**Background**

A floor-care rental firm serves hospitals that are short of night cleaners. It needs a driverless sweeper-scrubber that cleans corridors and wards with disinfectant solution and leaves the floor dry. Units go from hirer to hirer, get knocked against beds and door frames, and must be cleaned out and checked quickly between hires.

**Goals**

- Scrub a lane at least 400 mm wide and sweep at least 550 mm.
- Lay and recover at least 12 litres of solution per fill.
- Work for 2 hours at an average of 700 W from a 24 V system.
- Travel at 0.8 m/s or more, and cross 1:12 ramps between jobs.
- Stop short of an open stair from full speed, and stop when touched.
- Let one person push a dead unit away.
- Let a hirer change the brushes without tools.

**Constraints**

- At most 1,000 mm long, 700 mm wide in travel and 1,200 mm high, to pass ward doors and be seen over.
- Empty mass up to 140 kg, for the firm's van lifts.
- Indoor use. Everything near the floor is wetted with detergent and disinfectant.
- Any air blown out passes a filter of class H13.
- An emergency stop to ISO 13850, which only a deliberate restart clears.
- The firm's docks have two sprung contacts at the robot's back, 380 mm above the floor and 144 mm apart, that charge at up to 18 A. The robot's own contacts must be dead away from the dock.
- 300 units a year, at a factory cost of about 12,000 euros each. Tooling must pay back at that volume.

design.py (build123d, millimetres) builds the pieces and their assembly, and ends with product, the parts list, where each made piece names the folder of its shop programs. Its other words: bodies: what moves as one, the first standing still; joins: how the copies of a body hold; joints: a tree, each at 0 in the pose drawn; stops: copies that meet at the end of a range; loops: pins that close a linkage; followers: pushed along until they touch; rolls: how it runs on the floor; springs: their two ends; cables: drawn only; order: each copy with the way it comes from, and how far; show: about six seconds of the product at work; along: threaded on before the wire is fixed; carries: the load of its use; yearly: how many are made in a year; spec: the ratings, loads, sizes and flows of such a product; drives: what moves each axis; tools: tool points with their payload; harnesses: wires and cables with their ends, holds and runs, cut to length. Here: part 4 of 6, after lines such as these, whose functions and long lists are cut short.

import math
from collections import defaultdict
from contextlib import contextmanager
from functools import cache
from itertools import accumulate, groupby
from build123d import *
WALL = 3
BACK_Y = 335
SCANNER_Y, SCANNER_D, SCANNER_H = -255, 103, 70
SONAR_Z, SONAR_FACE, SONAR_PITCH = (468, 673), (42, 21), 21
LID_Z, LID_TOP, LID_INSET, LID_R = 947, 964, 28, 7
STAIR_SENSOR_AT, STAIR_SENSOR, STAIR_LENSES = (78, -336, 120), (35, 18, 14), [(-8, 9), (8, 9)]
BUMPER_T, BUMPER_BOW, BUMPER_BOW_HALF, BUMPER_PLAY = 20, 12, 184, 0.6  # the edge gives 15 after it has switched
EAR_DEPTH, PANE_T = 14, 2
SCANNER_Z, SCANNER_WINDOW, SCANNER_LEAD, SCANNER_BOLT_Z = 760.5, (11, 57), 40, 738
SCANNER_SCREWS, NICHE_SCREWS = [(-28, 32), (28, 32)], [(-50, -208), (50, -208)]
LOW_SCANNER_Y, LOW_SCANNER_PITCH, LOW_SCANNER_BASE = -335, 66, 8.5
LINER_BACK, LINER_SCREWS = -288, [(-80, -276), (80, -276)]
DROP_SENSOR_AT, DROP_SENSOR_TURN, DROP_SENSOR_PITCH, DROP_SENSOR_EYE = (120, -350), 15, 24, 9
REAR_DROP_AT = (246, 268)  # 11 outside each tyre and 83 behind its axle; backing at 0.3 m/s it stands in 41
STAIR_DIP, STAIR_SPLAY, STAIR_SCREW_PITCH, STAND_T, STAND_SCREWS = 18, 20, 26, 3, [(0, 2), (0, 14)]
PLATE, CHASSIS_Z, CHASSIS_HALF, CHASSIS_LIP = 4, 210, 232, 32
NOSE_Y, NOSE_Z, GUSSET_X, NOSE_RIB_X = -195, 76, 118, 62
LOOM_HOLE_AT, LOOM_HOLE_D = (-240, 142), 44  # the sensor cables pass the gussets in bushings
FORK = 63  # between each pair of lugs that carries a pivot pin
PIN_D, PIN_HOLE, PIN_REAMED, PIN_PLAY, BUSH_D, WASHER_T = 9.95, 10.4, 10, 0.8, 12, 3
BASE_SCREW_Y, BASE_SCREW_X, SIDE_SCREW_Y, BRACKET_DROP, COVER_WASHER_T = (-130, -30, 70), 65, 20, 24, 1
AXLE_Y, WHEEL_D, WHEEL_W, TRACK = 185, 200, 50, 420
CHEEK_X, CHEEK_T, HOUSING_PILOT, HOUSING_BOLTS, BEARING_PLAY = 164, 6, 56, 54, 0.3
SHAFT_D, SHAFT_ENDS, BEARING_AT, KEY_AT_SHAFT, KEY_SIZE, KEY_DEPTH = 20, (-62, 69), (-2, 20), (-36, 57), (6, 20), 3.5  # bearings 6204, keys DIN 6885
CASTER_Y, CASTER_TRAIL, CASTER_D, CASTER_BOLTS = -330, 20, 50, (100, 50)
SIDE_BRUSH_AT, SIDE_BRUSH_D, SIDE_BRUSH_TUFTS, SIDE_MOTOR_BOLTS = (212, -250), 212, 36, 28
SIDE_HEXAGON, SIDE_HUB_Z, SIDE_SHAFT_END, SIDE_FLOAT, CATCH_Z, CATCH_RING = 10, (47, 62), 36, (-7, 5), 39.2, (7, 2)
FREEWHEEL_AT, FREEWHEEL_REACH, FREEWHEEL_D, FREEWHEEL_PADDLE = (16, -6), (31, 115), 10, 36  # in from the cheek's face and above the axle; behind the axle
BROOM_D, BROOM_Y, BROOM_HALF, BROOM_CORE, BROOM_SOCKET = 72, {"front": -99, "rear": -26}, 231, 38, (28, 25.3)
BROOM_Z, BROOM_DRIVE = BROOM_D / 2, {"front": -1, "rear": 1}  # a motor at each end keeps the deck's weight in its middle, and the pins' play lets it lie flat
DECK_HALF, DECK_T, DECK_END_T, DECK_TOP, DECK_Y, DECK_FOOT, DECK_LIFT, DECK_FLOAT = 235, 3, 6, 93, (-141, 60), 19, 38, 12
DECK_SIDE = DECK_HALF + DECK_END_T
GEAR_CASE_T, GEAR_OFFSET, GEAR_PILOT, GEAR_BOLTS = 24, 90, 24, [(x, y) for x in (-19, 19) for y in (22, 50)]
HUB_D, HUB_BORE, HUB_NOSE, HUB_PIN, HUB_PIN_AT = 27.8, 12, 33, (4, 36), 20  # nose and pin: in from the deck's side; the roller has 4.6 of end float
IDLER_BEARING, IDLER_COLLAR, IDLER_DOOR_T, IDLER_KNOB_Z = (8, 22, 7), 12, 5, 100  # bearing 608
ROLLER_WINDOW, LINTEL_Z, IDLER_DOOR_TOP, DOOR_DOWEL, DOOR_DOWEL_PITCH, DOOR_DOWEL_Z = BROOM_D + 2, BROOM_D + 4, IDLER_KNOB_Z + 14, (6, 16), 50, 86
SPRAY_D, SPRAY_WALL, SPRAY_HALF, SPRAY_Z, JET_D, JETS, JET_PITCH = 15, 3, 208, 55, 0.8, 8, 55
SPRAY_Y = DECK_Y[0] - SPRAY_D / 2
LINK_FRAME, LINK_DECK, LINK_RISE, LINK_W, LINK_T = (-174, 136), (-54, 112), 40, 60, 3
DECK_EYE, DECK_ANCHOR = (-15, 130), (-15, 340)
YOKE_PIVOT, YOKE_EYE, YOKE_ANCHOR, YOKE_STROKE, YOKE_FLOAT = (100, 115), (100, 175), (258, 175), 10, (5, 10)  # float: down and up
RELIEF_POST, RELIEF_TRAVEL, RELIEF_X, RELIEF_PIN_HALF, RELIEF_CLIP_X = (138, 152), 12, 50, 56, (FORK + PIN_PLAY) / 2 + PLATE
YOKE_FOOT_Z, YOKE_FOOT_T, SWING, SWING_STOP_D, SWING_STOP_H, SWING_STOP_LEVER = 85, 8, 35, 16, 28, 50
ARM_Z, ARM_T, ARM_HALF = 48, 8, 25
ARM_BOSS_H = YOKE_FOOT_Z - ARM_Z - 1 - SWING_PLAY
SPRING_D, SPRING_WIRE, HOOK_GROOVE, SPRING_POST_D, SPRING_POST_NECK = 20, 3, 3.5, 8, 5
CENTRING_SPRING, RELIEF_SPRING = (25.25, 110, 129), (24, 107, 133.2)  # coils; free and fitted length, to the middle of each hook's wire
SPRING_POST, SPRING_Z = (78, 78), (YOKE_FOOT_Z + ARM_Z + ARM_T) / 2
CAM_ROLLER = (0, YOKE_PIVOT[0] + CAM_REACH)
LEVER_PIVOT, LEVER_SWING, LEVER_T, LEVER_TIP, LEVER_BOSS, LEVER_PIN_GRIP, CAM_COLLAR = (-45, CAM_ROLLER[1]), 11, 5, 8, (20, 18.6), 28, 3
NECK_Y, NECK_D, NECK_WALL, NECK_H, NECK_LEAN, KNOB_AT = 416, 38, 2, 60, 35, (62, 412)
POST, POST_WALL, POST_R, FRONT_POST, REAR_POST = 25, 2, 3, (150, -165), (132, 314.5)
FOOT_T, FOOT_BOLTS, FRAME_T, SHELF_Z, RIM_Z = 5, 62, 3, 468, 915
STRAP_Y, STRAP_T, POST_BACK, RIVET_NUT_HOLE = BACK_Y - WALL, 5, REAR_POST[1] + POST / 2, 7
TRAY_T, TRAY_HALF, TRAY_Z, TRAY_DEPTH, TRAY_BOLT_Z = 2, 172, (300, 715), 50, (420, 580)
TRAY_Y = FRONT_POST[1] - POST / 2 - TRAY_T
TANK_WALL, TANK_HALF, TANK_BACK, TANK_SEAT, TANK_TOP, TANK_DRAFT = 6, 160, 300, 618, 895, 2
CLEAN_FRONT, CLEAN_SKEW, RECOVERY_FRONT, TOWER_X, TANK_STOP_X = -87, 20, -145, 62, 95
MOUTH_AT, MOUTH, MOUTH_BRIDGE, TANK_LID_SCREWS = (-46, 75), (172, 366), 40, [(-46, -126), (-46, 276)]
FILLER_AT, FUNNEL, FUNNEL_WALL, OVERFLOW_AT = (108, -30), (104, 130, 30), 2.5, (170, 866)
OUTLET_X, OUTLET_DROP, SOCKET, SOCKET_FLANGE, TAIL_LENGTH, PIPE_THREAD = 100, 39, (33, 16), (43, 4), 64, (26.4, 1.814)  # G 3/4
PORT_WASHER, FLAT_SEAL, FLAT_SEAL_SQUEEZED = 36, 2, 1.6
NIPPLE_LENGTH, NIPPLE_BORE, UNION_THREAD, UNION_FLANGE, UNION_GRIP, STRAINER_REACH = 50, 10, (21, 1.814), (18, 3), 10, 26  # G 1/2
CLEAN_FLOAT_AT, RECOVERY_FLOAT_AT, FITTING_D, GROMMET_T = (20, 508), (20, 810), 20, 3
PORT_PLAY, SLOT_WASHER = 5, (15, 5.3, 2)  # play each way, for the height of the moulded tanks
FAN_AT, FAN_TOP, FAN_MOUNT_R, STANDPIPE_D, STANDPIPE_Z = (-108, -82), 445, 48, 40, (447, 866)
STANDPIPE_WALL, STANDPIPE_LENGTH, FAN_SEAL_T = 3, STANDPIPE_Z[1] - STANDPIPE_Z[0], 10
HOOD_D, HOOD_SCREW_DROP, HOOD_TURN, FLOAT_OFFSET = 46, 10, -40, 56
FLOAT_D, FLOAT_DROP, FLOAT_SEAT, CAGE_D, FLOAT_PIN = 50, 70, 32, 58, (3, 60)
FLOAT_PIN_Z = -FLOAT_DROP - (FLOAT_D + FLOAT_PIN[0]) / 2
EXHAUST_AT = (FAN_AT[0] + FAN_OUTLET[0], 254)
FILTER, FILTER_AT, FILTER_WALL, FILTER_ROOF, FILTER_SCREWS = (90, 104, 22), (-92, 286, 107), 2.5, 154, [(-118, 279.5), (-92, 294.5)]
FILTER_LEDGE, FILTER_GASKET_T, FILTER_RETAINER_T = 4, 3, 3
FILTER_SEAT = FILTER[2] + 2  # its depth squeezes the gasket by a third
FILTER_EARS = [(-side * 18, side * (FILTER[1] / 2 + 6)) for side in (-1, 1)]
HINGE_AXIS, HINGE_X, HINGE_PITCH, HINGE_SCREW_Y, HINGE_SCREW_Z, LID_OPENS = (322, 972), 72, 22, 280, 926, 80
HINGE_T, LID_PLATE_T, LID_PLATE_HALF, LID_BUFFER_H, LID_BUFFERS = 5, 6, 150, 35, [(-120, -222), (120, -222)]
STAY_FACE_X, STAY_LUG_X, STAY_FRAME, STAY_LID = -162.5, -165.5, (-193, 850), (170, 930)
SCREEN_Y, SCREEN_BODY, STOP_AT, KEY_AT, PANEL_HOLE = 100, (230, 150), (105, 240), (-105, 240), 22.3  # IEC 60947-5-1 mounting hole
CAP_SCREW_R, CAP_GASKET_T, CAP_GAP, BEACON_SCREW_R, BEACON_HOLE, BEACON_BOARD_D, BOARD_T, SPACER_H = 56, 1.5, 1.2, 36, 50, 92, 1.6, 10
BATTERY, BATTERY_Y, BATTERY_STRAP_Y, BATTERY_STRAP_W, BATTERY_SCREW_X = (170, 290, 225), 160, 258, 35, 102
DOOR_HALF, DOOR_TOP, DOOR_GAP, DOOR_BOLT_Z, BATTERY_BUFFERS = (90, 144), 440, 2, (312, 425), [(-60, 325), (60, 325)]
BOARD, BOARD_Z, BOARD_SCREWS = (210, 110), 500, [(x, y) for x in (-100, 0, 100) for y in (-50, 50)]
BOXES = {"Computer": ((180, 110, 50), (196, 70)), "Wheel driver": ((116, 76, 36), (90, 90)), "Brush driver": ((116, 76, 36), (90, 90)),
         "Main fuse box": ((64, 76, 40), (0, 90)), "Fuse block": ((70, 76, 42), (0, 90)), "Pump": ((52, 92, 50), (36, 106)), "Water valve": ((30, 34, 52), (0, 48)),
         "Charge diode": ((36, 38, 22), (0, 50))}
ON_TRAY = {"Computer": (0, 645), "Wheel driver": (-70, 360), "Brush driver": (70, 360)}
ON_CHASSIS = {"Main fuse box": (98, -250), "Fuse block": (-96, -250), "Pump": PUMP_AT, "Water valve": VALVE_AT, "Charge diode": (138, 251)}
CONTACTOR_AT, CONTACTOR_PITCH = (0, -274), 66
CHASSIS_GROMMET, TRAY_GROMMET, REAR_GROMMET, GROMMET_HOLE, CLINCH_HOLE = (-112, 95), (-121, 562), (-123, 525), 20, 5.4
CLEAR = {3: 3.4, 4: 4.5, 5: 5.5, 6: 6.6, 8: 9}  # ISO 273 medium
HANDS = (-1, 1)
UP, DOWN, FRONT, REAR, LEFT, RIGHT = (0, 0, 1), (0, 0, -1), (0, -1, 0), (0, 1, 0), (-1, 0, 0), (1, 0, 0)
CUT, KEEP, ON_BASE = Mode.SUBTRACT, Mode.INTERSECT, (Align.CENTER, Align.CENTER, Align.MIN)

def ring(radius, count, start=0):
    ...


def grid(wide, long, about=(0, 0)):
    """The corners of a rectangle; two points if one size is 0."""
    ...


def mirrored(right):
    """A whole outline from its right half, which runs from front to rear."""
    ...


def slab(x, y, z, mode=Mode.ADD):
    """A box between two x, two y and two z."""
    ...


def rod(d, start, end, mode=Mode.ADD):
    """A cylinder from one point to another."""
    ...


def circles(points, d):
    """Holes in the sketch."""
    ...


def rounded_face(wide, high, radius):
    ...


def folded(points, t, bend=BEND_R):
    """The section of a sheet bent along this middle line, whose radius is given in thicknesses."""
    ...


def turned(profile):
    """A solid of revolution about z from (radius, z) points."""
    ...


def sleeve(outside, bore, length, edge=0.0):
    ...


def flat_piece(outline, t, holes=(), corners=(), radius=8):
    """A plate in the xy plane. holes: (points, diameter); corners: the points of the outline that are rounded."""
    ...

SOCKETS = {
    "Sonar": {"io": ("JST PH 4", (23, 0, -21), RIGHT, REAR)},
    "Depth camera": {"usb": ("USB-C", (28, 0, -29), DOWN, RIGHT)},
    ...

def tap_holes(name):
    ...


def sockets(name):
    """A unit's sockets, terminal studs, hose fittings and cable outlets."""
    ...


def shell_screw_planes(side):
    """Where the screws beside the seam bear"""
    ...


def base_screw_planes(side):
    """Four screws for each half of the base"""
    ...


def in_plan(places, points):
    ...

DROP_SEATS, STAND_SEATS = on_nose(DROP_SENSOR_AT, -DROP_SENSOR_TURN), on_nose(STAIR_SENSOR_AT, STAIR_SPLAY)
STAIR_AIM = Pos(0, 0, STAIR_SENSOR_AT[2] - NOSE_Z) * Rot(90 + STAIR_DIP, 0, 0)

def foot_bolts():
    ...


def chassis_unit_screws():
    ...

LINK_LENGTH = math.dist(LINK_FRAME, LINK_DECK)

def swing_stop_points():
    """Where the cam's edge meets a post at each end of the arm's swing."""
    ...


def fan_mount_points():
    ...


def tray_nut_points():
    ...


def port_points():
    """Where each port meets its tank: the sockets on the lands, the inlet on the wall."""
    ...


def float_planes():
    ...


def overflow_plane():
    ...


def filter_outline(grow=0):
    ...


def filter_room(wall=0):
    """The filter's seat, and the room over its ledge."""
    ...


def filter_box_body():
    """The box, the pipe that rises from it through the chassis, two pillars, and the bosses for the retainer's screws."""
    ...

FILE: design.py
def filter_box_hollow():
    """The filter's seat, the room over it, the inserts' holes, the pillars' cores, and what lies under the pipe's floor."""
    x, y, z = FILTER_AT
    with BuildPart(mode=Mode.PRIVATE) as hollow:
        rod(NECK_D + 4, (*EXHAUST_AT, z), (*EXHAUST_AT, z + FILTER_SEAT))
        add(filter_room(FILTER_WALL), mode=CUT)
        add(filter_room())
        for u, v in FILTER_EARS:
            add(Pos(x + u, y + v, z) * turned([(0, 0), (3, 0), (2.85, 15.5), (0, 15.5)]))
        for point in FILTER_SCREWS:
            add(Pos(point) * turned([(0, z), (3.2, z), (1.8, CHASSIS_Z - PLATE - 13), (0, CHASSIS_Z - PLATE - 13)]))
        add(filter_box_body(), mode=KEEP)
    return hollow.part


def make_filter_box():
    """The air spreads over the filter, and leaves through it at a ninth of its speed."""
    with BuildPart() as box:
        add(filter_box_body())
        add(filter_box_hollow(), mode=CUT)
    return box.part


def make_exhaust_filter():
    """A pleated pack potted in a frame."""
    with BuildPart() as cassette:
        with BuildSketch():
            add(filter_outline())
            with GridLocations(13.8, 0, 6, 1):
                Rectangle(12.6, FILTER[1] - 2 * FILTER_LEDGE - 1, mode=CUT)
        extrude(amount=FILTER[2])
    return cassette.part


def make_filter_gasket():
    with BuildPart() as gasket:
        with BuildSketch():
            add(filter_outline())
            add(filter_outline(-FILTER_LEDGE), mode=CUT)
        extrude(amount=FILTER_GASKET_T)
    return gasket.part


def make_filter_retainer():
    """Screwed home on the box's rim, it presses the cassette's frame evenly into the gasket."""
    with BuildPart() as retainer:
        with BuildSketch():
            add(filter_outline(FILTER_WALL))
            with Locations(*FILTER_EARS):
                Circle(8)
            add(filter_outline(-FILTER_LEDGE - 1), mode=CUT)
            circles(FILTER_EARS, CLEAR[5])
        extrude(amount=FILTER_RETAINER_T)
    return retainer.part


def make_fan_mount():
    with BuildPart() as mount:
        add(turned([(0, -8), (2, -8), (2, 0), (7.5, 0), (7.5, SHELF_Z - FRAME_T - FAN_TOP), (0, SHELF_Z - FRAME_T - FAN_TOP)]))
        tap_holes("Fan mount")
    return mount.part


def make_fan_seal():
    """The standpipe squeezes its bore."""
    return sleeve(STANDPIPE_D + 18, STANDPIPE_D - 7, FAN_SEAL_T)


def make_strainer():
    """Outside the rear shell: with its cock shut, the mesh bowl screws off by hand. It goes on straight, and only its union nut turns. Origin on its flange; y is down."""
    (flange, t), y, z = UNION_FLANGE, OUTLET_DROP - 12, STRAINER_REACH
    with BuildPart() as strainer:
        add(turned([(0, 0), (flange / 2, 0), (flange / 2, t), (7, t), (7, z), (0, z)]))
        rod(28, (0, -14, z), (0, OUTLET_DROP + 10, z))
        slab((-3, 3), (-26, -14), (z - 18, z + 18))
        rod(22, (0, y, z), (16, y, z))
        rod(34, (16, y, z), (54, y, z))
        sockets("Strainer")
        rod(28, (19, y, z), (51, y, z), CUT)
        for d, start, end in ((6, (0, 0, 0), (0, 0, z)), (8, (0, -5, z), (0, OUTLET_DROP + 5, z)), (6, (0, y, z), (20, y, z)), (4, (0, OUTLET_DROP, z), SOCKETS["Strainer"]["out"][1])):
            rod(d, start, end, CUT)
    return strainer.part


def make_float_switch():
    """Side-mounted level switch. Origin on its grommet."""
    with BuildPart() as switch:
        add(turned([(0, -70), (8.5, -70), (8.5, -28), (4, -28), (4, -11), (FITTING_D / 2, -11), (FITTING_D / 2, 0), (14, 0), (14, 5), (0, 5)]))
        sockets("Float switch")
    return switch.part


# ================================================================ electric units and lid fittings


def boxed_unit(name, fins=0):
    """A case on a base plate with screw ears."""
    (w, h, t), pitch = BOXES[name]
    with BuildPart() as unit:
        with BuildSketch():
            RectangleRounded(max(w, pitch[0] + 12), max(h, pitch[1] + 12), 4)
            circles(grid(*pitch), CLEAR[4])
        extrude(amount=3)
        extrude(rounded_face(w, h, 4), t)
        if fins:
            with Locations((0, h * 0.2 * (fins > 3), t)), GridLocations(0, 7, 1, fins):
                Box(w - 16, 3.5, 8, mode=CUT)
        sockets(name)
    return unit.part


def make_computer():
    return boxed_unit("Computer", 8)


def make_wheel_driver():
    return boxed_unit("Wheel driver", 3)


def make_brush_driver():
    return boxed_unit("Brush driver", 3)


def make_main_fuse_box():
    return boxed_unit("Main fuse box")


def make_fuse_block():
    return boxed_unit("Fuse block")


def make_charge_diode():
    return boxed_unit("Charge diode")


def make_pump():
    return boxed_unit("Pump")


def make_water_valve():
    return boxed_unit("Water valve")


def make_contactor():
    with BuildPart() as contactor:
        with BuildSketch():
            SlotOverall(CONTACTOR_PITCH + 14, 20)
            circles(grid(CONTACTOR_PITCH, 0), CLEAR[4])
        extrude(amount=3)
        Cylinder(24, 52, align=ON_BASE)
        sockets("Contactor")
    return contactor.part


def make_battery():
    """Its plugs and a grip face the door."""
    with BuildPart() as battery:
        Box(*BATTERY, align=ON_BASE)
        fillet(battery.edges(), 5)
        with Locations((0, 0, BATTERY[2])), GridLocations(0, BATTERY[1] - 36, 1, 2):
            Box(90, 16, 24, mode=CUT)
        back = BATTERY[1] / 2
        slab((-45, 45), (back - 25, back), (95, 125), CUT)
        slab((-45, 45), (back - 25, back - 6), (125, 143), CUT)
        slab((-78, -20), (back, back + 44), (6, 70))
        sockets("Battery")
    return battery.part


def make_controller_board():
    return flat_piece(mirrored([(BOARD[0] / 2, -BOARD[1] / 2), (BOARD[0] / 2, BOARD[1] / 2)]), BOARD_T, [(BOARD_SCREWS, 3.2)])


def make_beacon_board():
    with BuildPart() as board:
        with BuildSketch():
            Circle(BEACON_BOARD_D / 2)
            circles(ring(BEACON_SCREW_R, 3, 30), 3.2)
        extrude(amount=BOARD_T)
    return board.part


def make_board_spacer():
    return hexagon(5.5, SPACER_H, 3)


def make_touch_screen():
    w, h = SCREEN_BODY
    with BuildPart() as screen:
        extrude(rounded_face(w + 22, h + 22, 10), 3)
        extrude(Pos(0, 0, 3) * rounded_face(w - 12, h - 14, 1), -0.4, mode=CUT)
        extrude(rounded_face(w, h, 7), -10)
        extrude(rounded_face(w - 8, h - 8, 7), -27)
        sockets("Touch screen")
    return screen.part


def make_stop_button():
    with BuildPart() as button:
        add(turned([(0, -42), (11, -42), (11, 0), (15, 0), (15, 8), (9, 8), (9, 16), (20, 16), (20, 25), (15, 29), (0, 30)]))
        slab((-12, 12), (-12, -9), (-42, -18), CUT)
        sockets("Stop button")
    return button.part


def make_key_switch():
    with BuildPart() as switch:
        add(turned([(0, -34), (11, -34), (11, 0), (14.5, 0), (14, 7), (0, 7)]))
        slab((-1, 1), (-10, 10), (7, 26))
        slab((8, 12), (-12, 12), (-34, -15), CUT)
        sockets("Key switch")
    return switch.part


def make_panel_nut():
    return sleeve(29, 22, 6)


def make_hinge_base():
    """Cranked leaf that lies over the shell's bevel. Origin on the hinge's axis."""
    y, z = BACK_Y - HINGE_AXIS[0], HINGE_SCREW_Z - HINGE_AXIS[1]
    with BuildPart() as leaf:
        extrude(Plane.YZ * folded([(2, -2), (y + HINGE_T / 2, -20), (y + HINGE_T / 2, z - 10)], HINGE_T), 20, both=True)
        rod(10, (-20, 0, 0), (20, 0, 0))
        rod(13, (-10, 0, 0), (10, 0, 0), CUT)
        rod(5, (-20, 0, 0), (20, 0, 0))
        for x, _ in grid(HINGE_PITCH, 0):
            rod(CLEAR[5], (x, y - 1, z), (x, y + HINGE_T, z), CUT)
    return leaf.part


def make_hinge_leaf():
    y, z = HINGE_SCREW_Y - HINGE_AXIS[0], LID_TOP - HINGE_AXIS[1]
    with BuildPart() as leaf:
        extrude(Plane.YZ * folded([(-2, 0), (-14, 0), (-24, z + HINGE_T / 2), (y - 10, z + HINGE_T / 2)], HINGE_T), 20, both=True)
        for hand in HANDS:
            slab((hand * 9.9, hand * 21), (-7, 7), (-7, 7), CUT)
        rod(10, (-9.9, 0, 0), (9.9, 0, 0))
        rod(5.1, (-20, 0, 0), (20, 0, 0), CUT)
        for x, _ in grid(HINGE_PITCH, 0):
            rod(CLEAR[5], (x, y, z - 1), (x, y, z + HINGE_T), CUT)
    return leaf.part


STAY_SHUT = math.dist(STAY_FRAME, STAY_LID)
STAY_STROKE = ((Vector(STAY_LID) - Vector(HINGE_AXIS)).rotate(Axis.Z, -LID_OPENS) + Vector(HINGE_AXIS) - Vector(STAY_FRAME)).length - STAY_SHUT

def stay_eye(wide):
    with BuildPart(mode=Mode.PRIVATE) as eye:
        rod(16, (-wide / 2, 0, 0), (wide / 2, 0, 0))
        rod(8, (0, 0, 0), (0, 0, 16))
        rod(8.1, (-10, 0, 0), (10, 0, 0), CUT)
    return eye.part


def make_stay_tube():
    """Friction gas stay: origin in its eye, z toward the rod."""
    with BuildPart() as tube:
        add(stay_eye(15.6))
        rod(15, (0, 0, 14), (0, 0, STAY_SHUT - 30))
        rod(12.1, (0, 0, STAY_SHUT - 65 - STAY_STROKE), (0, 0, STAY_SHUT - 50), CUT)
        rod(6.1, (0, 0, STAY_SHUT - 51), (0, 0, STAY_SHUT), CUT)
    return tube.part


def make_stay_rod():
    with BuildPart() as part:
        add(stay_eye(9.6))
        rod(6, (0, 0, 10), (0, 0, 60 + STAY_STROKE))
        rod(12, (0, 0, 50 + STAY_STROKE), (0, 0, 60 + STAY_STROKE))
    return part.part


def make_lid_buffer():
    """Its stud stands between two nuts, which set the shut lid's height."""
    return turned([(0, -20), (2.5, -20), (2.5, 0), (7.5, 0), (7.5, LID_BUFFER_H), (0, LID_BUFFER_H)])


def cable_bushing(hole):
    r = hole / 2
    return turned([(r - 2, -7), (r - 0.5, -7), (r, -5), (r, 0), (r + 2, 0), (r + 1.5, 1.6), (r - 1, 1.6), (r - 2, 0.6)])


def make_snap_bushing():
    return cable_bushing(GROMMET_HOLE)


def make_gusset_bushing():
    return cable_bushing(LOOM_HOLE_D)


def make_tie_mount():
    """Self-adhesive base; the tie passes along y, the bundle lies along x."""
    with BuildPart() as mount:
        Box(19, 19, 1.5, align=ON_BASE)
        Box(10, 8, 5, align=ON_BASE)
        slab((-2.7, 2.7), (-5, 5), (1.5, 3.5), CUT)
    return mount.part


# ================================================================ standard parts

CAP_HEADS, BUTTON_HEADS = {3: 5.5, 4: 7, 5: 8.5, 6: 10, 8: 13}, {3: 5.7, 4: 7.6, 5: 9.5, 6: 10.5, 8: 14}
NUTS, LOCK_NUTS = {4: (7, 3.2), 5: (8, 4.7), 6: (10, 5.2), 8: (13, 6.8)}, {5: 6.2, 6: 7, 8: 9.2}
HEXAGON_HEADS, LOCK_WASHERS = {8: 5.3}, {4: (9, 4.3, 1), 8: (13.5, 8.7, 2.5)}


def socket_screw(head, d, length, key):
    """head: its outline from the shank up."""
    top = head[-1][1]
    with BuildPart() as screw:
        add(turned([(0, -length), (0.39 * d, -length), (d / 2, 0.11 * d - length), *head, (0, top)]))
        with BuildSketch(Plane.XY.offset(top)):
            RegularPolygon(key / 2, 6, major_radius=False)
        extrude(amount=-0.4 * d, mode=CUT)
    return screw.part


def make_cap_screw(d, length):
    r = CAP_HEADS[d] / 2
    return socket_screw([(d / 2, 0), (r, 0), (r, 0.9 * d), (r - 0.1 * d, d)], d, length, 0.8 * d)


def make_button_screw(d, length):
    r = BUTTON_HEADS[d] / 2
    return socket_screw([(d / 2, 0), (r, 0), (r, 0.08 * d), (0.88 * r, 0.25 * d), (0.68 * r, 0.43 * d), (0.44 * r, 0.55 * d)], d, length, 0.6 * d)


def hexagon(flats, height, bore=0):
    with BuildPart(mode=Mode.PRIVATE) as part:
        with BuildSketch():
            RegularPolygon(flats / 2, 6, major_radius=False)
        extrude(amount=height)
        if bore:
            Hole(bore / 2)
    return part.part


def make_hexagon_screw(d, length):
    with BuildPart() as screw:
        add(hexagon(NUTS[d][0], HEXAGON_HEADS[d]))
        add(turned([(0, -length), (0.4 * d, -length), (d / 2, 0.1 * d - length), (d / 2, 0), (0, 0)]))
    return screw.part


def make_lock_washer(d):
    return sleeve(*LOCK_WASHERS[d])


def make_rivet_nut():
    return turned([(2.5, -11), (RIVET_NUT_HOLE / 2, -11), (RIVET_NUT_HOLE / 2, 0), (2.8, 0), (2.8, -4), (2.5, -4)])


def make_countersunk_screw(d, length):
    return socket_screw([(d / 2, -0.62 * d), (1.12 * d, 0)], d, length, 0.6 * d)


def make_shoulder_screw():
    """ISO 7379 8 x 16, M6; origin at the shoulder."""
    return socket_screw([(3, 0), (3.99, 0), (3.99, 16), (6.5, 16), (6.5, 21.5)], 6, 11, 4)


def make_stay_screw():
    """Low-head shoulder screw 8 x 10, M6."""
    return socket_screw([(3, 0), (3.99, 0), (3.99, 10), (6.5, 10), (6.5, 13)], 6, 11, 4)


def make_tapping_screw(length=9.5):
    with BuildPart() as screw:
        add(turned([(0, -length), (0.3, -length), (1.45, 2.3 - length), (1.45, 0), (2.75, 0), (2.75, 1.4), (1.8, 2.4), (0, 2.4)]))
        with Locations((0, 0, 2.4)), PolarLocations(0, 2, angular_range=180):
            Box(2.8, 0.7, 2.4, mode=CUT)
    return screw.part


def make_long_tapping_screw():
    return make_tapping_screw(13)


def make_nut(d):
    return hexagon(*NUTS[d], d)


def make_lock_nut(d):
    with BuildPart() as nut:
        add(make_nut(d))
        add(sleeve(0.9 * NUTS[d][0], d, LOCK_NUTS[d]))
    return nut.part


def make_cover_washer(d):
    return sleeve(2 * d + 1, CLEAR[d], COVER_WASHER_T)


def make_plain_washer():
    return sleeve(*SLOT_WASHER)


def make_insert(d, length):
    return turned([(d / 2, -length), (d / 2 + 0.5, -length), (d / 2 + 0.5, 0), (d / 2, 0)])


def make_clinch_nut():
    return turned([(2, -0.9), (2.7, -0.9), (2.7, 0), (3.95, 0), (3.95, 2), (2, 2)])


def make_pin_clip():
    with BuildPart() as clip:
        with BuildSketch():
            Circle(8)
            Circle(4, mode=CUT)
            Polygon((0, -3.3), (9, -3.6), (9, 3.6), (0, 3.3), align=None, mode=CUT)
        extrude(amount=1)
    return clip.part


# ================================================================ where each copy stands, how it is joined, and when it goes in

PLACES, BODIES, JOINS, ORDER = defaultdict(list), defaultdict(list, frame=[]), [], []
TIE_MOUNTS, TERMINALS, benches = {}, [], [ORDER]


def at(origin, z=UP, x=None):
    """A place with its z and x along these directions."""
    return Plane(origin, x or (REAR if abs(Vector(z).X) > 0.99 else Vector(RIGHT) - Vector(z).normalized() * Vector(z).normalized().X), z).location


def upright(x):
    """For a plate drawn in side view, whose left face lies at x."""
    return at((x, 0, 0), RIGHT, REAR)


def upright_pair(inner, t):
    return [upright(-inner - t), upright(inner)]


def place_of(copy):
    piece, _, number = copy.rpartition("-")
    return PLACES[piece][int(number) - 1]


def point_of(place, local):
    return [round(v, 3) for v in (place * Pos(local)).position]


def way_of(place, local=UP):
    return [round(v, 5) for v in (place * Pos(local)).position - place.position]


def stand(piece, places, body="frame"):
    """Adds copies of a piece, and gives their names."""
    places = places if isinstance(places, list) else [places]
    names = [f"{piece}-{len(PLACES[piece]) + k + 1}" for k in range(len(places))]
    PLACES[piece] += places
    BODIES[body] += names
    return names


def step(copies, way=None, travel=60, **more):
    benches[-1].append({"put": copies, **({"from": list(way), "travel": travel} if way is not None else {}), **more})


def put(piece, places, way=None, travel=60, body="frame", **joined):
    """Stands copies, brings them in from that way, and joins them: weld="Nose-1"."""
    names = stand(piece, places, body)
    step(names, way, travel)
    for kind, others in joined.items():
        JOINS.extend([name, other, kind] for name in names for other in ([others] if isinstance(others, str) else others))
    return names


def drive_in(piece, places, body="frame", travel=45, **joined):
    """Screws, nuts and bushes come in along their own axes. Screws of the running gear without a lock nut or lock washer take medium threadlocker."""
    names = []
    for way, alike in groupby(places if isinstance(places, list) else [places], way_of):
        names += put(piece, list(alike), way, travel, body, **joined)
    return names


def lead_in(piece, places, *path, body="frame"):
    """For what comes in round a corner; the path runs from its place outward."""
    step(stand(piece, places, body), path=path)


@contextmanager
def bench(name, way=None, travel=100, **more):
    """What is built aside and then goes in as one."""
    benches.append([])
    yield
    steps = benches.pop()
    benches[-1].append({"group": name, "steps": steps})
    step(["@" + name], way, travel, **more)


def bracket_place(plane):
    return at(plane.offset(-WALL).origin, UP, (plane.z_dir.X, plane.z_dir.Y, 0))


def pivot(point, body, piece="Pivot pin", grip=FORK + 2 * PLATE, clip=DOWN, further=()):
    """A pin from the left, and its clip from that way. further: the rest of its way out."""
    place = at((-grip / 2, *point), RIGHT, -Vector(clip))
    lead_in(piece, place, (-grip - 6, 0, 0), *further, body=body)
    put("Pin clip", place * Pos(0, 0, grip + PIN_PLAY + 0.025), clip, 14, body)


def relief_pin(point, body):
    """Through both keels, with a clip outside each."""
    lead_in("Relief pin", at((0, *point), RIGHT), (-RELIEF_PIN_HALF - RELIEF_CLIP_X - 2, 0, 0), (0, 0, -40), (0, 300, 0), body=body)
    put("Pin clip", [at((hand * (RELIEF_CLIP_X + 0.025), *point), (hand, 0, 0), UP) for hand in HANDS], DOWN, 14, body)


def bushes(place, ys, copy, body):
    for hand in HANDS:
        drive_in("Flanged bush", [place * at((hand * LINK_W / 2, y, 0), (hand, 0, 0)) for y in ys], body, press=copy)


def press_bearing(place, axle_pin, fixed, turning):
    """A 608 bearing goes onto its pin; gives the outer ring."""
    inner, outer = stand("Idler inner ring", place, fixed) + stand("Idler outer ring", place, turning)
    step([inner, outer], way_of(place))
    JOINS.append([inner, axle_pin, "press"])
    return outer


def eye_spacers(point, body, way, piece="Eye spacer"):
    put(piece, [at((hand * 10.2, *point), (hand, 0, 0)) for hand in HANDS], way, 60, body)


def toward(start, end, x=0, hand=1):
    """At a point of the side view, with z toward another."""
    return at((x, *start), (0, end[0] - start[0], end[1] - start[1]), (hand, 0, 0))


def end_screw(d, length, place, body):
    """In the end of a shaft or pin, on a wedge-lock washer."""
    drive_in(f"Lock washer M{d}", place, body)
    drive_in(f"Hexagon screw M{d}x{length}", place * Pos(0, 0, LOCK_WASHERS[d][2]), body)


def cover_screws(d, length, planes):
    """A rubber washer under each head spares the plastic."""
    drive_in(f"Cover washer M{d}", [plane.location for plane in planes])
    drive_in(f"Button screw M{d}x{length}", [plane.offset(COVER_WASHER_T).location for plane in planes])


def fit_sensor(piece, body, seat):
    names = stand(piece, seat)
    if piece == "Sonar":
        names += stand("Sonar ring", [seat * Pos(x, 0) for x, _ in grid(SONAR_PITCH, 0)])
    step(names, way_of(seat, DOWN))
    drive_in("Tapping screw", [seat * at((x, 0, -EAR_DEPTH - 2), DOWN) for x, _ in grid(body[0] + 14, 0)])


def tie_mounts(copy, out, along, points, body="frame", travel=30):
    """Sticks mounts to a face that looks that way out."""
    names = put("Tie mount", [at(point, out, along) for point in points.values()], out, travel, body, glue=copy)
    TIE_MOUNTS.update(zip(points, names))


# ---- chassis: MIG-welded in a jig, then on trestles until the brushes are on
with bench("chassis"):
    put("Chassis plate", Pos())
    put("Nose", Pos(), DOWN, weld="Chassis plate-1")
    put("Gusset", upright_pair(GUSSET_X, PLATE), FRONT, 200, weld=["Chassis plate-1", "Nose-1"])
    put("Nose rib", upright_pair(NOSE_RIB_X, PLATE), DOWN, weld="Nose-1")
    put("Bumper bow", Pos(0, 0, NOSE_Z - PLATE - BUMPER_BOW), DOWN, weld="Nose-1")
    SENSOR_TABS = [at((hand * REAR_DROP_AT[0], REAR_DROP_AT[1], CHASSIS_Z - 2 * PLATE), UP, (hand, 0, 0)) for hand in HANDS]
    put("Sensor tab", SENSOR_TABS, DOWN, weld="Chassis plate-1")
    put("Link lug", upright_pair(FORK / 2, PLATE), DOWN, 150, weld=["Chassis plate-1", "Nose-1"])
    keels = put("Keel", upright_pair(FORK / 2, PLATE), DOWN, weld="Chassis plate-1")
    cheeks = put("Motor cheek", upright_pair(CHEEK_X - CHEEK_T, CHEEK_T), DOWN, weld="Chassis plate-1")
    put("Cross member", at((0, AXLE_Y + 100 + PLATE, 0), FRONT), REAR, weld=["Chassis plate-1", *keels, *cheeks])
    put("Actuator post", upright_pair(FORK / 2, PLATE), UP, weld="Chassis plate-1")
    put("Base bracket", [bracket_place(p) for side in HANDS for p in base_screw_planes(side)], DOWN, weld="Chassis plate-1")
tie_mounts("Chassis plate-1", UP, REAR, {"left sill rear": (-212, 20, CHASSIS_Z), "left sill front": (-212, -110, CHASSIS_Z), "right sill rear": (212, -5, CHASSIS_Z),
                                         "right sill front": (212, -110, CHASSIS_Z), "inner sill": (-190, 30, CHASSIS_Z), "inner sill front": (-190, -95, CHASSIS_Z), "water": (190, -85, CHASSIS_Z)})
tie_mounts("Chassis plate-1", UP, RIGHT, {f"{end} roller": (hand * 74, BROOM_Y[end], CHASSIS_Z) for end, hand in BROOM_DRIVE.items()})
tie_mounts("Chassis plate-1", UP, RIGHT, {"front crossing": (-10, -170, CHASSIS_Z)})
tie_mounts("Chassis plate-1", UP, REAR, {"rear crossing": (54, -125, CHASSIS_Z)})
tie_mounts("Chassis plate-1", DOWN, REAR, {"underside": (-74, 150, CHASSIS_Z - PLATE), "deck hose": (85, BROOM_Y["rear"], CHASSIS_Z - PLATE)}, travel=200)
tie_mounts("Nose-1", FRONT, RIGHT, {"nose middle": (0, NOSE_Y - PLATE, 155)}, travel=200)
tie_mounts("Nose-1", UP, REAR, {"nose left": (-150, -270, NOSE_Z), "nose right": (150, -270, NOSE_Z)}, travel=200)
put("Snap bushing", Pos(*CHASSIS_GROMMET, CHASSIS_Z), UP, press="Chassis plate-1")  # it snaps in by two barbs
for k, hand in enumerate(HANDS, 1):
    drive_in("Gusset bushing", at((hand * (GUSSET_X + PLATE), *LOOM_HOLE_AT), (hand, 0, 0)), press=f"Gusset-{k}")  # it snaps in by two barbs

# ---- squeegee yoke, trailing arm and their actuator
KING_PIN_AT = (0, YOKE_PIVOT[0])
with bench("yoke", path=[[0, -28, 0], [0, 0, -200]]):
    yoke = Pos(0, *YOKE_PIVOT) * Rot(90, 0, 0)
    put("Yoke foot", Pos(0, 0, YOKE_FOOT_Z), body="yoke")
    put("Yoke", yoke, UP, body="yoke", weld="Yoke foot-1")
    put("Spring post", at((*SPRING_POST, YOKE_FOOT_Z), DOWN), DOWN, body="yoke", weld="Yoke foot-1")
    put("Swing stop", [Pos(x, y, YOKE_FOOT_Z - SWING_STOP_H) for x, y in swing_stop_points()], DOWN, body="yoke", weld="Yoke foot-1")
    put("King pin", at((*KING_PIN_AT, YOKE_FOOT_Z + YOKE_FOOT_T), DOWN), DOWN, body="yoke", weld="Yoke foot-1")
    lever_pin = at((*LEVER_PIVOT, YOKE_FOOT_Z + YOKE_FOOT_T), DOWN)
    put("Lever pin", lever_pin, UP, body="yoke", weld="Yoke foot-1")
    bushes(yoke, (0,), "Yoke-1", "yoke")
    with bench("centring lever", DOWN):
        body, boss, cam_pin = "centring lever", at((*LEVER_PIVOT, YOKE_FOOT_Z - 1.1), DOWN), at((*CAM_ROLLER, SPRING_Z - LEVER_T / 2), DOWN)
        lever = put("Centring lever", Pos(0, 0, SPRING_Z - LEVER_T / 2), body=body)
        put("Lever boss", boss, UP, body=body, weld=lever)
        drive_in("Cam roller pin", cam_pin, body, weld=lever)
        drive_in("Flanged bush", [boss * Rot(180, 0, 0), boss * Pos(0, 0, LEVER_BOSS[1])], body, press="Lever boss-1")
        CAM_RING = press_bearing(cam_pin * Pos(0, 0, CAM_COLLAR), "Cam roller pin-1", body, "cam roller")
    put("Pin clip", lever_pin * Pos(0, 0, LEVER_PIN_GRIP + PIN_PLAY + 0.025), LEFT, 14, "yoke")
    with bench("trailing arm", DOWN):
        put("Trailing arm", Pos(0, 0, ARM_Z), body="squeegee")
        put("Arm boss", Pos(*KING_PIN_AT, ARM_Z + 0.1), UP, body="squeegee", weld="Trailing arm-1")
        put("Centring cam", Pos(*KING_PIN_AT, ARM_Z + ARM_T), UP, body="squeegee", weld="Trailing arm-1")
        drive_in("Swing bush", [at((*KING_PIN_AT, ARM_Z + 0.1), DOWN), Pos(*KING_PIN_AT, ARM_Z + 0.1 + ARM_BOSS_H)], "squeegee", press="Arm boss-1")
    drive_in("Wheel washer", at((*KING_PIN_AT, ARM_Z - 1), DOWN), "yoke")
    end_screw(8, 20, at((*KING_PIN_AT, ARM_Z - 1 - WASHER_T), DOWN), "yoke")
    step(stand("Squeegee actuator", toward(YOKE_ANCHOR, YOKE_EYE, hand=-1), "squeegee actuator") + stand("Squeegee actuator rod", toward(YOKE_EYE, YOKE_ANCHOR), "squeegee rod"), UP, 100)
    eye_spacers(YOKE_EYE, "yoke", UP, "Yoke spacer")
    pivot(YOKE_EYE, "yoke", "Yoke pin", LINK_W)
pivot(YOKE_PIVOT, "frame")
for hand in HANDS:
    lead_in("Eye spacer", at((hand * 10.2, *YOKE_ANCHOR), (hand, 0, 0)), (0, 0, -60), (hand * 70, 0, 0), (0, 0, -150), body="anchor")
relief_pin(YOKE_ANCHOR, "anchor")
relief_pin(RELIEF_POST, "frame")
for hand in HANDS:
    put("Relief spring", toward(RELIEF_POST, YOKE_ANCHOR, hand * RELIEF_X) * Pos(0, 0, (math.dist(RELIEF_POST, YOKE_ANCHOR) - RELIEF_SPRING[2]) / 2) * Rot(0, 0, 90), (hand, 0, 0), 30)

# ---- scrub deck and its lift
SIDES = {-1: "left", 1: "right"}
for body, rise in (("upper link", LINK_RISE), ("lower link", 0)):
    link = Pos(0, LINK_FRAME[0], LINK_FRAME[1] + rise) * Rot(math.degrees(math.atan2(LINK_DECK[1] - LINK_FRAME[1], LINK_DECK[0] - LINK_FRAME[0])), 0, 0)
    with bench(body, DOWN, 150):
        bushes(link, (0, LINK_LENGTH), put("Lift link", link, body=body), body)
    pivot((LINK_FRAME[0], LINK_FRAME[1] + rise), "frame")
step(stand("Deck actuator", toward(DECK_ANCHOR, DECK_EYE), "deck actuator") + stand("Deck actuator rod", toward(DECK_EYE, DECK_ANCHOR), "deck rod"), UP, 250)
eye_spacers(DECK_ANCHOR, "frame", UP)
pivot(DECK_ANCHOR, "frame")
DRIVE_ENDS = {f"{end} roller": at((hand * DECK_SIDE, BROOM_Y[end], BROOM_Z), (-hand, 0, 0), (0, -hand, 0)) for end, hand in BROOM_DRIVE.items()}
IDLER_DOORS = {body: axis * Pos(0, -BROOM_Z, 2 * DECK_SIDE) for body, axis in DRIVE_ENDS.items()}
with bench("deck", DOWN, 200):
    hood = put("Deck hood", Pos(), body="deck")
    put("Deck cheek", upright_pair(FORK / 2, PLATE), UP, body="deck", weld=hood)
    ends = put("Left deck end", upright(-DECK_SIDE), LEFT, body="deck", weld=hood) + put("Right deck end", upright(DECK_HALF), RIGHT, body="deck", weld=hood)
    put("Hopper rail", Pos(), DOWN, body="deck", weld=ends)
    put("Spray bar", at((-SPRAY_HALF, SPRAY_Y, SPRAY_Z), RIGHT, REAR), FRONT, body="deck", weld=hood)
    for door, end in zip(IDLER_DOORS.values(), ends[::-1]):
        drive_in("Weld stud", door * Pos(0, IDLER_KNOB_Z), "deck", weld=end)
        drive_in("Door dowel", [door * Pos(x, DOOR_DOWEL_Z, -DECK_END_T) for x, _ in grid(DOOR_DOWEL_PITCH, 0)], "deck", press=end)
    drive_in("Spray plug", at((-SPRAY_HALF, SPRAY_Y, SPRAY_Z), LEFT), "deck", 15)
    drive_in("Feed elbow", at((SPRAY_HALF, SPRAY_Y, SPRAY_Z), RIGHT, UP), "deck", 8)
    for body, axis in DRIVE_ENDS.items():
        shaft = stand("Brush gearmotor shaft", axis, body)
        step(stand("Brush gearmotor", axis, "deck") + shaft, way_of(axis, DOWN), 130)
        drive_in("Cap screw M5x30", [axis * at((x, y, -GEAR_CASE_T), DOWN) for x, y in GEAR_BOLTS], "deck")
        hub = drive_in("Drive hub", axis, body)
        drive_in("Drive pin", axis * at((0, HUB_PIN[1] / 2, HUB_PIN_AT), FRONT), body, press=hub + shaft)
eye_spacers(DECK_EYE, "deck", REAR)
pivot(LINK_DECK, "deck", clip=UP, further=[(-15, 0, 0), (0, 0, 20), (-220, 0, 0)])
for point in ((LINK_DECK[0], LINK_DECK[1] + LINK_RISE), DECK_EYE):
    pivot(point, "deck", clip=UP)

# ---- drive wheels, caster and side brush motors
FREEWHEELS = {side: at((hand * (CHEEK_X - FREEWHEEL_AT[0]), AXLE_Y, WHEEL_D / 2 + FREEWHEEL_AT[1]), REAR, (hand, 0, 0)) for hand, side in SIDES.items()}
for hand, side in SIDES.items():
    out, inward, body = (hand, 0, 0), (-hand, 0, 0), f"{side} wheel"
    axle = at((hand * CHEEK_X, AXLE_Y, WHEEL_D / 2), out, (0, hand, 0))
    step(stand("Wheel gearmotor", axle) + stand("Wheel gearmotor output", axle, body) + stand("Freewheel lever", FREEWHEELS[side], f"{side} freewheel"), path=[[-5 * hand, 0, 0], [0, 0, -260]])
    with bench(f"{side} axle", out):
        housing = put("Bearing housing", axle)
        with bench(f"{side} shaft", inward):
            shaft = put("Wheel shaft", axle, body=body)
            for z, way in zip(BEARING_AT, (inward, out)):
                rings = stand("Bearing inner ring", axle * Pos(0, 0, z), body) + stand("Bearing outer ring", axle * Pos(0, 0, z))
                step(rings, way, 90)
                JOINS.append([rings[0], shaft[0], "press"])
        put("Seal sleeve", axle * Pos(0, 0, 34), out, body=body)
        put("Lip seal", axle * Pos(0, 0, 34.5), out, press=housing)
        put("Key", [axle * Pos(SHAFT_D / 2 - KEY_DEPTH, 0, z) for z in KEY_AT_SHAFT], way_of(axle, RIGHT), 20, body)
    drive_in("Cap screw M6x25", [axle * Pos(x, y, 8) for x, y in grid(HOUSING_BOLTS, HOUSING_BOLTS)])
    step(stand("Wheel", axle, body) + stand("Tyre", axle * Pos(0, 0, (TRACK - WHEEL_W) / 2 - CHEEK_X), body), out)
    put("Wheel washer", axle * Pos(0, 0, 70), out, body=body)
    end_screw(8, 20, axle * Pos(0, 0, 73), body)

    motor = Pos(hand * SIDE_BRUSH_AT[0], SIDE_BRUSH_AT[1], NOSE_Z)
    step(stand("Side gearmotor", motor) + stand("Side gearmotor shaft", motor, f"{side} side brush"), UP, 200)
    drive_in("Button screw M4x10", [motor * at((x, y, -PLATE), DOWN) for x, y in grid(SIDE_MOTOR_BOLTS, SIDE_MOTOR_BOLTS)])
    put("Brush catch", motor * Pos(0, 0, CATCH_Z - NOSE_Z), DOWN, body=f"{side} side brush")
# The centring spring lies beside the right gearbox, and is hooked in from below once that is home.
put("Centring spring", at((SPRING_POST[0], SPRING_POST[1] - (SPRING_POST_NECK + SPRING_WIRE) / 2, SPRING_Z), REAR), DOWN, body="yoke")
CASTER_AXLE = (CASTER_Y - CASTER_TRAIL, CASTER_D / 2)
step(stand("Caster plate", Pos(0, CASTER_Y)) + stand("Caster fork", Pos(0, CASTER_Y), "caster fork")
     + stand("Caster wheel", [at((hand * 4.25, *CASTER_AXLE), (hand, 0, 0)) for hand in HANDS], "caster wheel"), DOWN)
drive_in("Button screw M6x16", [at((x, y, NOSE_Z - PLATE - 4), DOWN) for x, y in grid(*CASTER_BOLTS, (0, CASTER_Y))])
drive_in("Lock nut M6", [Pos(x, y, NOSE_Z) * Rot(0, 0, 30) for x, y in grid(*CASTER_BOLTS, (0, CASTER_Y))])
put("Low scanner", Pos(0, LOW_SCANNER_Y, NOSE_Z), FRONT, 120)
drive_in("Cap screw M3x12", [Pos(x, y, NOSE_Z + LOW_SCANNER_BASE) for x, y in grid(LOW_SCANNER_PITCH, LOW_SCANNER_PITCH, (0, LOW_SCANNER_Y))], travel=200)
for piece, seats in (("Drop sensor", DROP_SEATS), ("Rear drop sensor", [tab * Pos(0, 0, PLATE) * Rot(0, 0, 90) for tab in SENSOR_TABS])):
    put(piece, seats, UP)
    drive_in("Button screw M3x6", [seat * Pos(x, 0, 2) for seat in seats for x, _ in grid(DROP_SENSOR_PITCH, 0)])
for seat, side in zip(STAND_SEATS, SIDES.values()):
    with bench(f"{side} stair sensor", FRONT):
        put("Sensor stand", seat)
        drive_in("Stair sensor", seat * STAIR_AIM)
        drive_in("Button screw M3x8", [seat * STAIR_AIM * at((x, 0, -STAIR_SENSOR[2] - STAND_T), DOWN) for x, _ in grid(STAIR_SCREW_PITCH, 0)])
drive_in("Long tapping screw", [at((x, y, NOSE_Z - PLATE), DOWN) for x, y in in_plan(STAND_SEATS, STAND_SCREWS)])
lead_in("Slot liner", Pos(), (0, 0, 60), (0, -200, 0))
drive_in("Button screw M4x6", [Pos(x, y, NOSE_Z + TRAY_T) for x, y in LINER_SCREWS], travel=200)

# ---- power units and the battery's hoop on the chassis
for name, (x, y) in ON_CHASSIS.items():
    put(name, Pos(x, y, CHASSIS_Z), UP)
put("Contactor", Pos(*CONTACTOR_AT, CHASSIS_Z), UP)
drive_in("Cap screw M4x8", [Pos(x, y, CHASSIS_Z + 3) for x, y in chassis_unit_screws()])
put("Battery strap", Pos(0, BATTERY_STRAP_Y, CHASSIS_Z), UP, 250)
drive_in("Button screw M4x6", [Pos(hand * BATTERY_SCREW_X, BATTERY_STRAP_Y, CHASSIS_Z + TRAY_T) for hand in HANDS])
tie_mounts("Battery strap-1", RIGHT, (0, -1, 1), {"hoop": (BATTERY[0] / 2 + 1 + TRAY_T, BATTERY_STRAP_Y, 350)})

# ---- upright frame: MIG-welded in a jig, bolted to the chassis
with bench("upright frame", UP, 300):
    put("Tank shelf", Pos())
    put("Outrigger", Pos(0, 0, SHELF_Z - 2 * FRAME_T), DOWN, weld="Tank shelf-1")
    put("Tank stop", Pos(0, CLEAN_FRONT, SHELF_Z) * Rot(0, 0, -CLEAN_SKEW) * at((TANK_STOP_X, -2, 0), FRONT), UP, weld="Tank shelf-1")
    posts = []
    for piece, (x, y), way in (("Front post", FRONT_POST, FRONT), ("Rear post", REAR_POST, REAR)):
        for hand in HANDS:
            posts += put(piece, Pos(hand * x, y, CHASSIS_Z + FOOT_T), way, weld="Tank shelf-1")
            put("Post foot", Pos(hand * x, y, CHASSIS_Z), DOWN, weld=posts[-1])
    put("Top rim", Pos(0, 0, RIM_Z), UP, weld=posts)
    put("Top strap", at((0, STRAP_Y, 0), FRONT), REAR, weld=posts[2:])
    put("Stay lug", at((STAY_FACE_X, *STAY_FRAME), RIGHT, REAR), FRONT, weld=posts[0])
    for side in HANDS:
        for plane in shell_screw_planes(side):
            put("Shell bracket", bracket_place(plane), UP, weld="Outrigger-1" if plane.origin.Z < SHELF_Z else "Top rim-1")
    TRAY_NUTS = [at((hand * FRONT_POST[0], TRAY_Y + TRAY_T, z), FRONT) for hand in HANDS for z in (*TRAY_BOLT_Z, SCANNER_BOLT_Z)]
    DOOR_NUTS = [at((hand * REAR_POST[0], POST_BACK, z), REAR) for hand in HANDS for z in DOOR_BOLT_Z]
    for nuts, pair in ((TRAY_NUTS, posts[:2]), (DOOR_NUTS, posts[2:])):
        for nut in nuts:
            drive_in("Rivet nut", nut, crimp=pair[nut.position.X > 0])
    tie_mounts("Tank shelf-1", DOWN, REAR, {f"shelf {where}": (146, y, SHELF_Z - FRAME_T) for where, y in (("rear", 185), ("middle", 62), ("front", -60))}, travel=300)
    lanes = {"lead rear": (122, 140), "lead front": (100, -65), "loom rear": (10, 215), "loom middle": (10, 70), "loom front": (10, -95), "hose": (98, 215)}
    tie_mounts("Tank shelf-1", DOWN, REAR, {name: (x, y, SHELF_Z - FRAME_T) for name, (x, y) in lanes.items()}, travel=300)
    tie_mounts("Tank shelf-1", DOWN, RIGHT, {f"{side} corner": (hand * 146, 262, SHELF_Z - FRAME_T) for hand, side in SIDES.items()}, travel=200)
    tie_mounts("Tank shelf-1", RIGHT, UP, {"shelf side": (TANK_HALF + 3 + FRAME_T / 2, OVERFLOW_AT[0] + 30, SHELF_Z + 24)})
    tie_mounts("Top rim-1", DOWN, REAR, {"rim front": (191, -95, RIM_Z), "rim middle": (191, 0, RIM_Z), "rim rear": (191, 125, RIM_Z)})
    tie_mounts("Top rim-1", UP, REAR, {"rim top": (173, 255, RIM_Z + FRAME_T)})
    tie_mounts("Front post-1", REAR, RIGHT, {"post back": (-FRONT_POST[0], FRONT_POST[1] + POST / 2, 284)})
    tie_mounts("Front post-2", RIGHT, UP, {"post side": (FRONT_POST[0] + POST / 2, FRONT_POST[1], 830)})
    tie_mounts("Front post-2", FRONT, UP, {"post front": (FRONT_POST[0], FRONT_POST[1] - POST / 2, 815)})
    tie_mounts("Rear post-2", RIGHT, (0, 0.3, -1), {"post foot": (REAR_POST[0] + POST / 2, REAR_POST[1], 300)})
for x, y in foot_bolts():
    lead_in("Cap screw M8x20", Pos(x, y, CHASSIS_Z + FOOT_T), (0, 0, 90), (0, math.copysign(200, y), 0))
for x, y in foot_bolts():
    lead_in("Lock nut M8", at((x, y, CHASSIS_Z - PLATE), DOWN), (0, 0, -25), (math.copysign(200, x), 0, 0))

# ---- fan and tanks
with bench("fan", path=[[0, 0, -45], [-250, 0, 0]]):
    put("Suction fan", Pos(*FAN_AT, FAN_TOP))
    drive_in("Fan mount", [Pos(x, y, FAN_TOP) for x, y in fan_mount_points()])
    put("Fan seal", Pos(*FAN_AT, FAN_TOP), UP, glue="Suction fan-1")
drive_in("Button screw M4x8", [Pos(x, y, SHELF_Z) for x, y in fan_mount_points()])
lead_in("Exhaust hose", Pos(), (0, 24, 0), (0, 0, 32), (-250, 0, 0))
FILTER_BOSSES = [at(Vector(FILTER_AT) + ear, DOWN) for ear in FILTER_EARS]
with bench("filter box", path=[[0, 0, -29], [14, 0, 0], [0, 0, -200]]):
    put("Filter box", Pos())
    drive_in("Insert M5", FILTER_BOSSES, press="Filter box-1")  # melted in
drive_in("Long tapping screw", [Pos(x, y, CHASSIS_Z) for x, y in FILTER_SCREWS])
JOINS += [["Exhaust hose-1", spigot, "press"] for spigot in ("Suction fan-1", "Filter box-1")]
PORTS = [at((x, y + SOCKET_FLANGE[1], z), REAR) for x, y, z in port_points()]
ON_SEAL = Pos(0, 0, FLAT_SEAL_SQUEEZED)
with bench("clean tank", UP, 550):
    put("Clean tank", Pos(), rests="Tank shelf-1")
    drive_in("Tank socket", PORTS[::3], weld="Clean tank-1")  # spin-welded
    seals = drive_in("Fitting grommet", [overflow_plane().location, float_planes()[0].location], press="Clean tank-1")
    drive_in("Overflow elbow", overflow_plane().offset(GROMMET_T).location, press=seals[0])
    drive_in("Float switch", float_planes()[0].offset(GROMMET_T).location, travel=80, press=seals[1])
    filler = drive_in("Inlet grommet", Pos(*FILLER_AT, TANK_TOP), press="Clean tank-1")
with bench("recovery tank", UP, 500):
    put("Recovery tank", Pos(), rests="Clean tank-1")
    drive_in("Tank socket", PORTS[1], weld="Recovery tank-1")
    with bench("float", UP, 460):
        hood = Pos(*FAN_AT, STANDPIPE_Z[1]) * Rot(0, 0, HOOD_TURN)
        put("Standpipe", hood * Pos(0, 0, -STANDPIPE_LENGTH), weld="Recovery tank-1")  # hot-air weld
        put("Float housing", hood, UP)
        drive_in("Tapping screw", hood * at((HOOD_D / 2, 0, -HOOD_SCREW_DROP), RIGHT))  # it holds as a cross pin, in shear
        put("Float ball", hood * Pos(0, FLOAT_OFFSET, -FLOAT_DROP), DOWN, 80, "float ball")
        put("Float pin", hood * at((-FLOAT_PIN[1] / 2, FLOAT_OFFSET, FLOAT_PIN_Z), RIGHT), way_of(hood, LEFT), 70, glue="Float housing-1")
    drive_in("Insert M5", [Pos(x, y, TANK_TOP) for x, y in TANK_LID_SCREWS], press="Recovery tank-1")  # melted in
    seals = drive_in("Fitting grommet", float_planes()[1].location, press="Recovery tank-1")
    drive_in("Float switch", float_planes()[1].offset(GROMMET_T).location, travel=80, press=seals)
put("Filler funnel", Pos(*FILLER_AT, TANK_TOP + GROMMET_T), UP, press=filler)
put("Filler cap", Pos(*FILLER_AT, TANK_TOP + GROMMET_T + FUNNEL_WALL), UP, press="Filler funnel-1")
drive_in("Port washer", [*PORTS[:2], PORTS[3]])
drive_in("Drain tail", [port * ON_SEAL for port in PORTS[:2]])
drive_in("Feed nipple", PORTS[3] * ON_SEAL)
drive_in("Inlet grommet", at(port_points()[2], REAR), travel=15, press="Recovery tank-1")

# ---- electronics and the upper scanner
TRAY = at((0, TRAY_Y, 0), FRONT)
CONTROLLER = TRAY * Pos(0, BOARD_Z, SPACER_H)

with bench("tray", FRONT, 200):
    put("Electronics tray", Pos())
    drive_in("Clinch nut", [TRAY * at((x, z, -TRAY_T), DOWN) for x, z in tray_nut_points()], press="Electronics tray-1")
    drive_in("Board spacer", [CONTROLLER * Pos(x, y, -SPACER_H) for x, y in BOARD_SCREWS])
    drive_in("Button screw M3x6", [CONTROLLER * at((x, y, -SPACER_H - TRAY_T), DOWN) for x, y in BOARD_SCREWS])
    drive_in("Controller board", CONTROLLER)
    drive_in("Button screw M3x6", [CONTROLLER * Pos(x, y, BOARD_T) for x, y in BOARD_SCREWS])
    for name, (x, z) in ON_TRAY.items():
        drive_in(name, TRAY * Pos(x, z))
    drive_in("Cap screw M4x8", [TRAY * Pos(x, z, 3) for x, z in tray_nut_points()])
    drive_in("Snap bushing", [TRAY * Pos(*point) for point in (TRAY_GROMMET, REAR_GROMMET)], press="Electronics tray-1")  # they snap in by two barbs
    tie_mounts("Electronics tray-1", FRONT, UP, {"tray left": (-146, TRAY_Y, 370), "tray right": (146, TRAY_Y, 370), "tray middle": (128, TRAY_Y, 505)}, travel=80)
    tie_mounts("Electronics tray-1", REAR, RIGHT, {"tray back": (-60, TRAY_Y + TRAY_T, 570), "tray back low": (-60, TRAY_Y + TRAY_T, 525)})
    tie_mounts("Electronics tray-1", REAR, UP, {"tray back top": (20, TRAY_Y + TRAY_T, 690)})
    for hand, side in SIDES.items():
        tie_mounts("Electronics tray-1", (-hand, 0, 0), UP, {f"{side} flange {end}": (hand * (TRAY_HALF - TRAY_T), -215, z) for end, z in (("foot", 330), ("top", 485 - hand * 45))})
with bench("scanner", FRONT, 150):
    put("Scanner bracket", Pos())
    step(stand("Scanner", Pos(0, SCANNER_Y, SCANNER_Z)) + stand("Scanner window", Pos(0, SCANNER_Y, SCANNER_Z + SCANNER_WINDOW[0])), UP)
    drive_in("Button screw M4x8", [at((x, SCANNER_Y + y, SCANNER_Z - TRAY_T), DOWN) for x, y in SCANNER_SCREWS])
    put("Scanner niche", Pos(), UP, 90)
    drive_in("Tapping screw", [at((x, y, SCANNER_Z - TRAY_T), DOWN) for x, y in NICHE_SCREWS])
drive_in("Button screw M5x16", [nut * Pos(0, 0, TRAY_T) for nut in TRAY_NUTS])
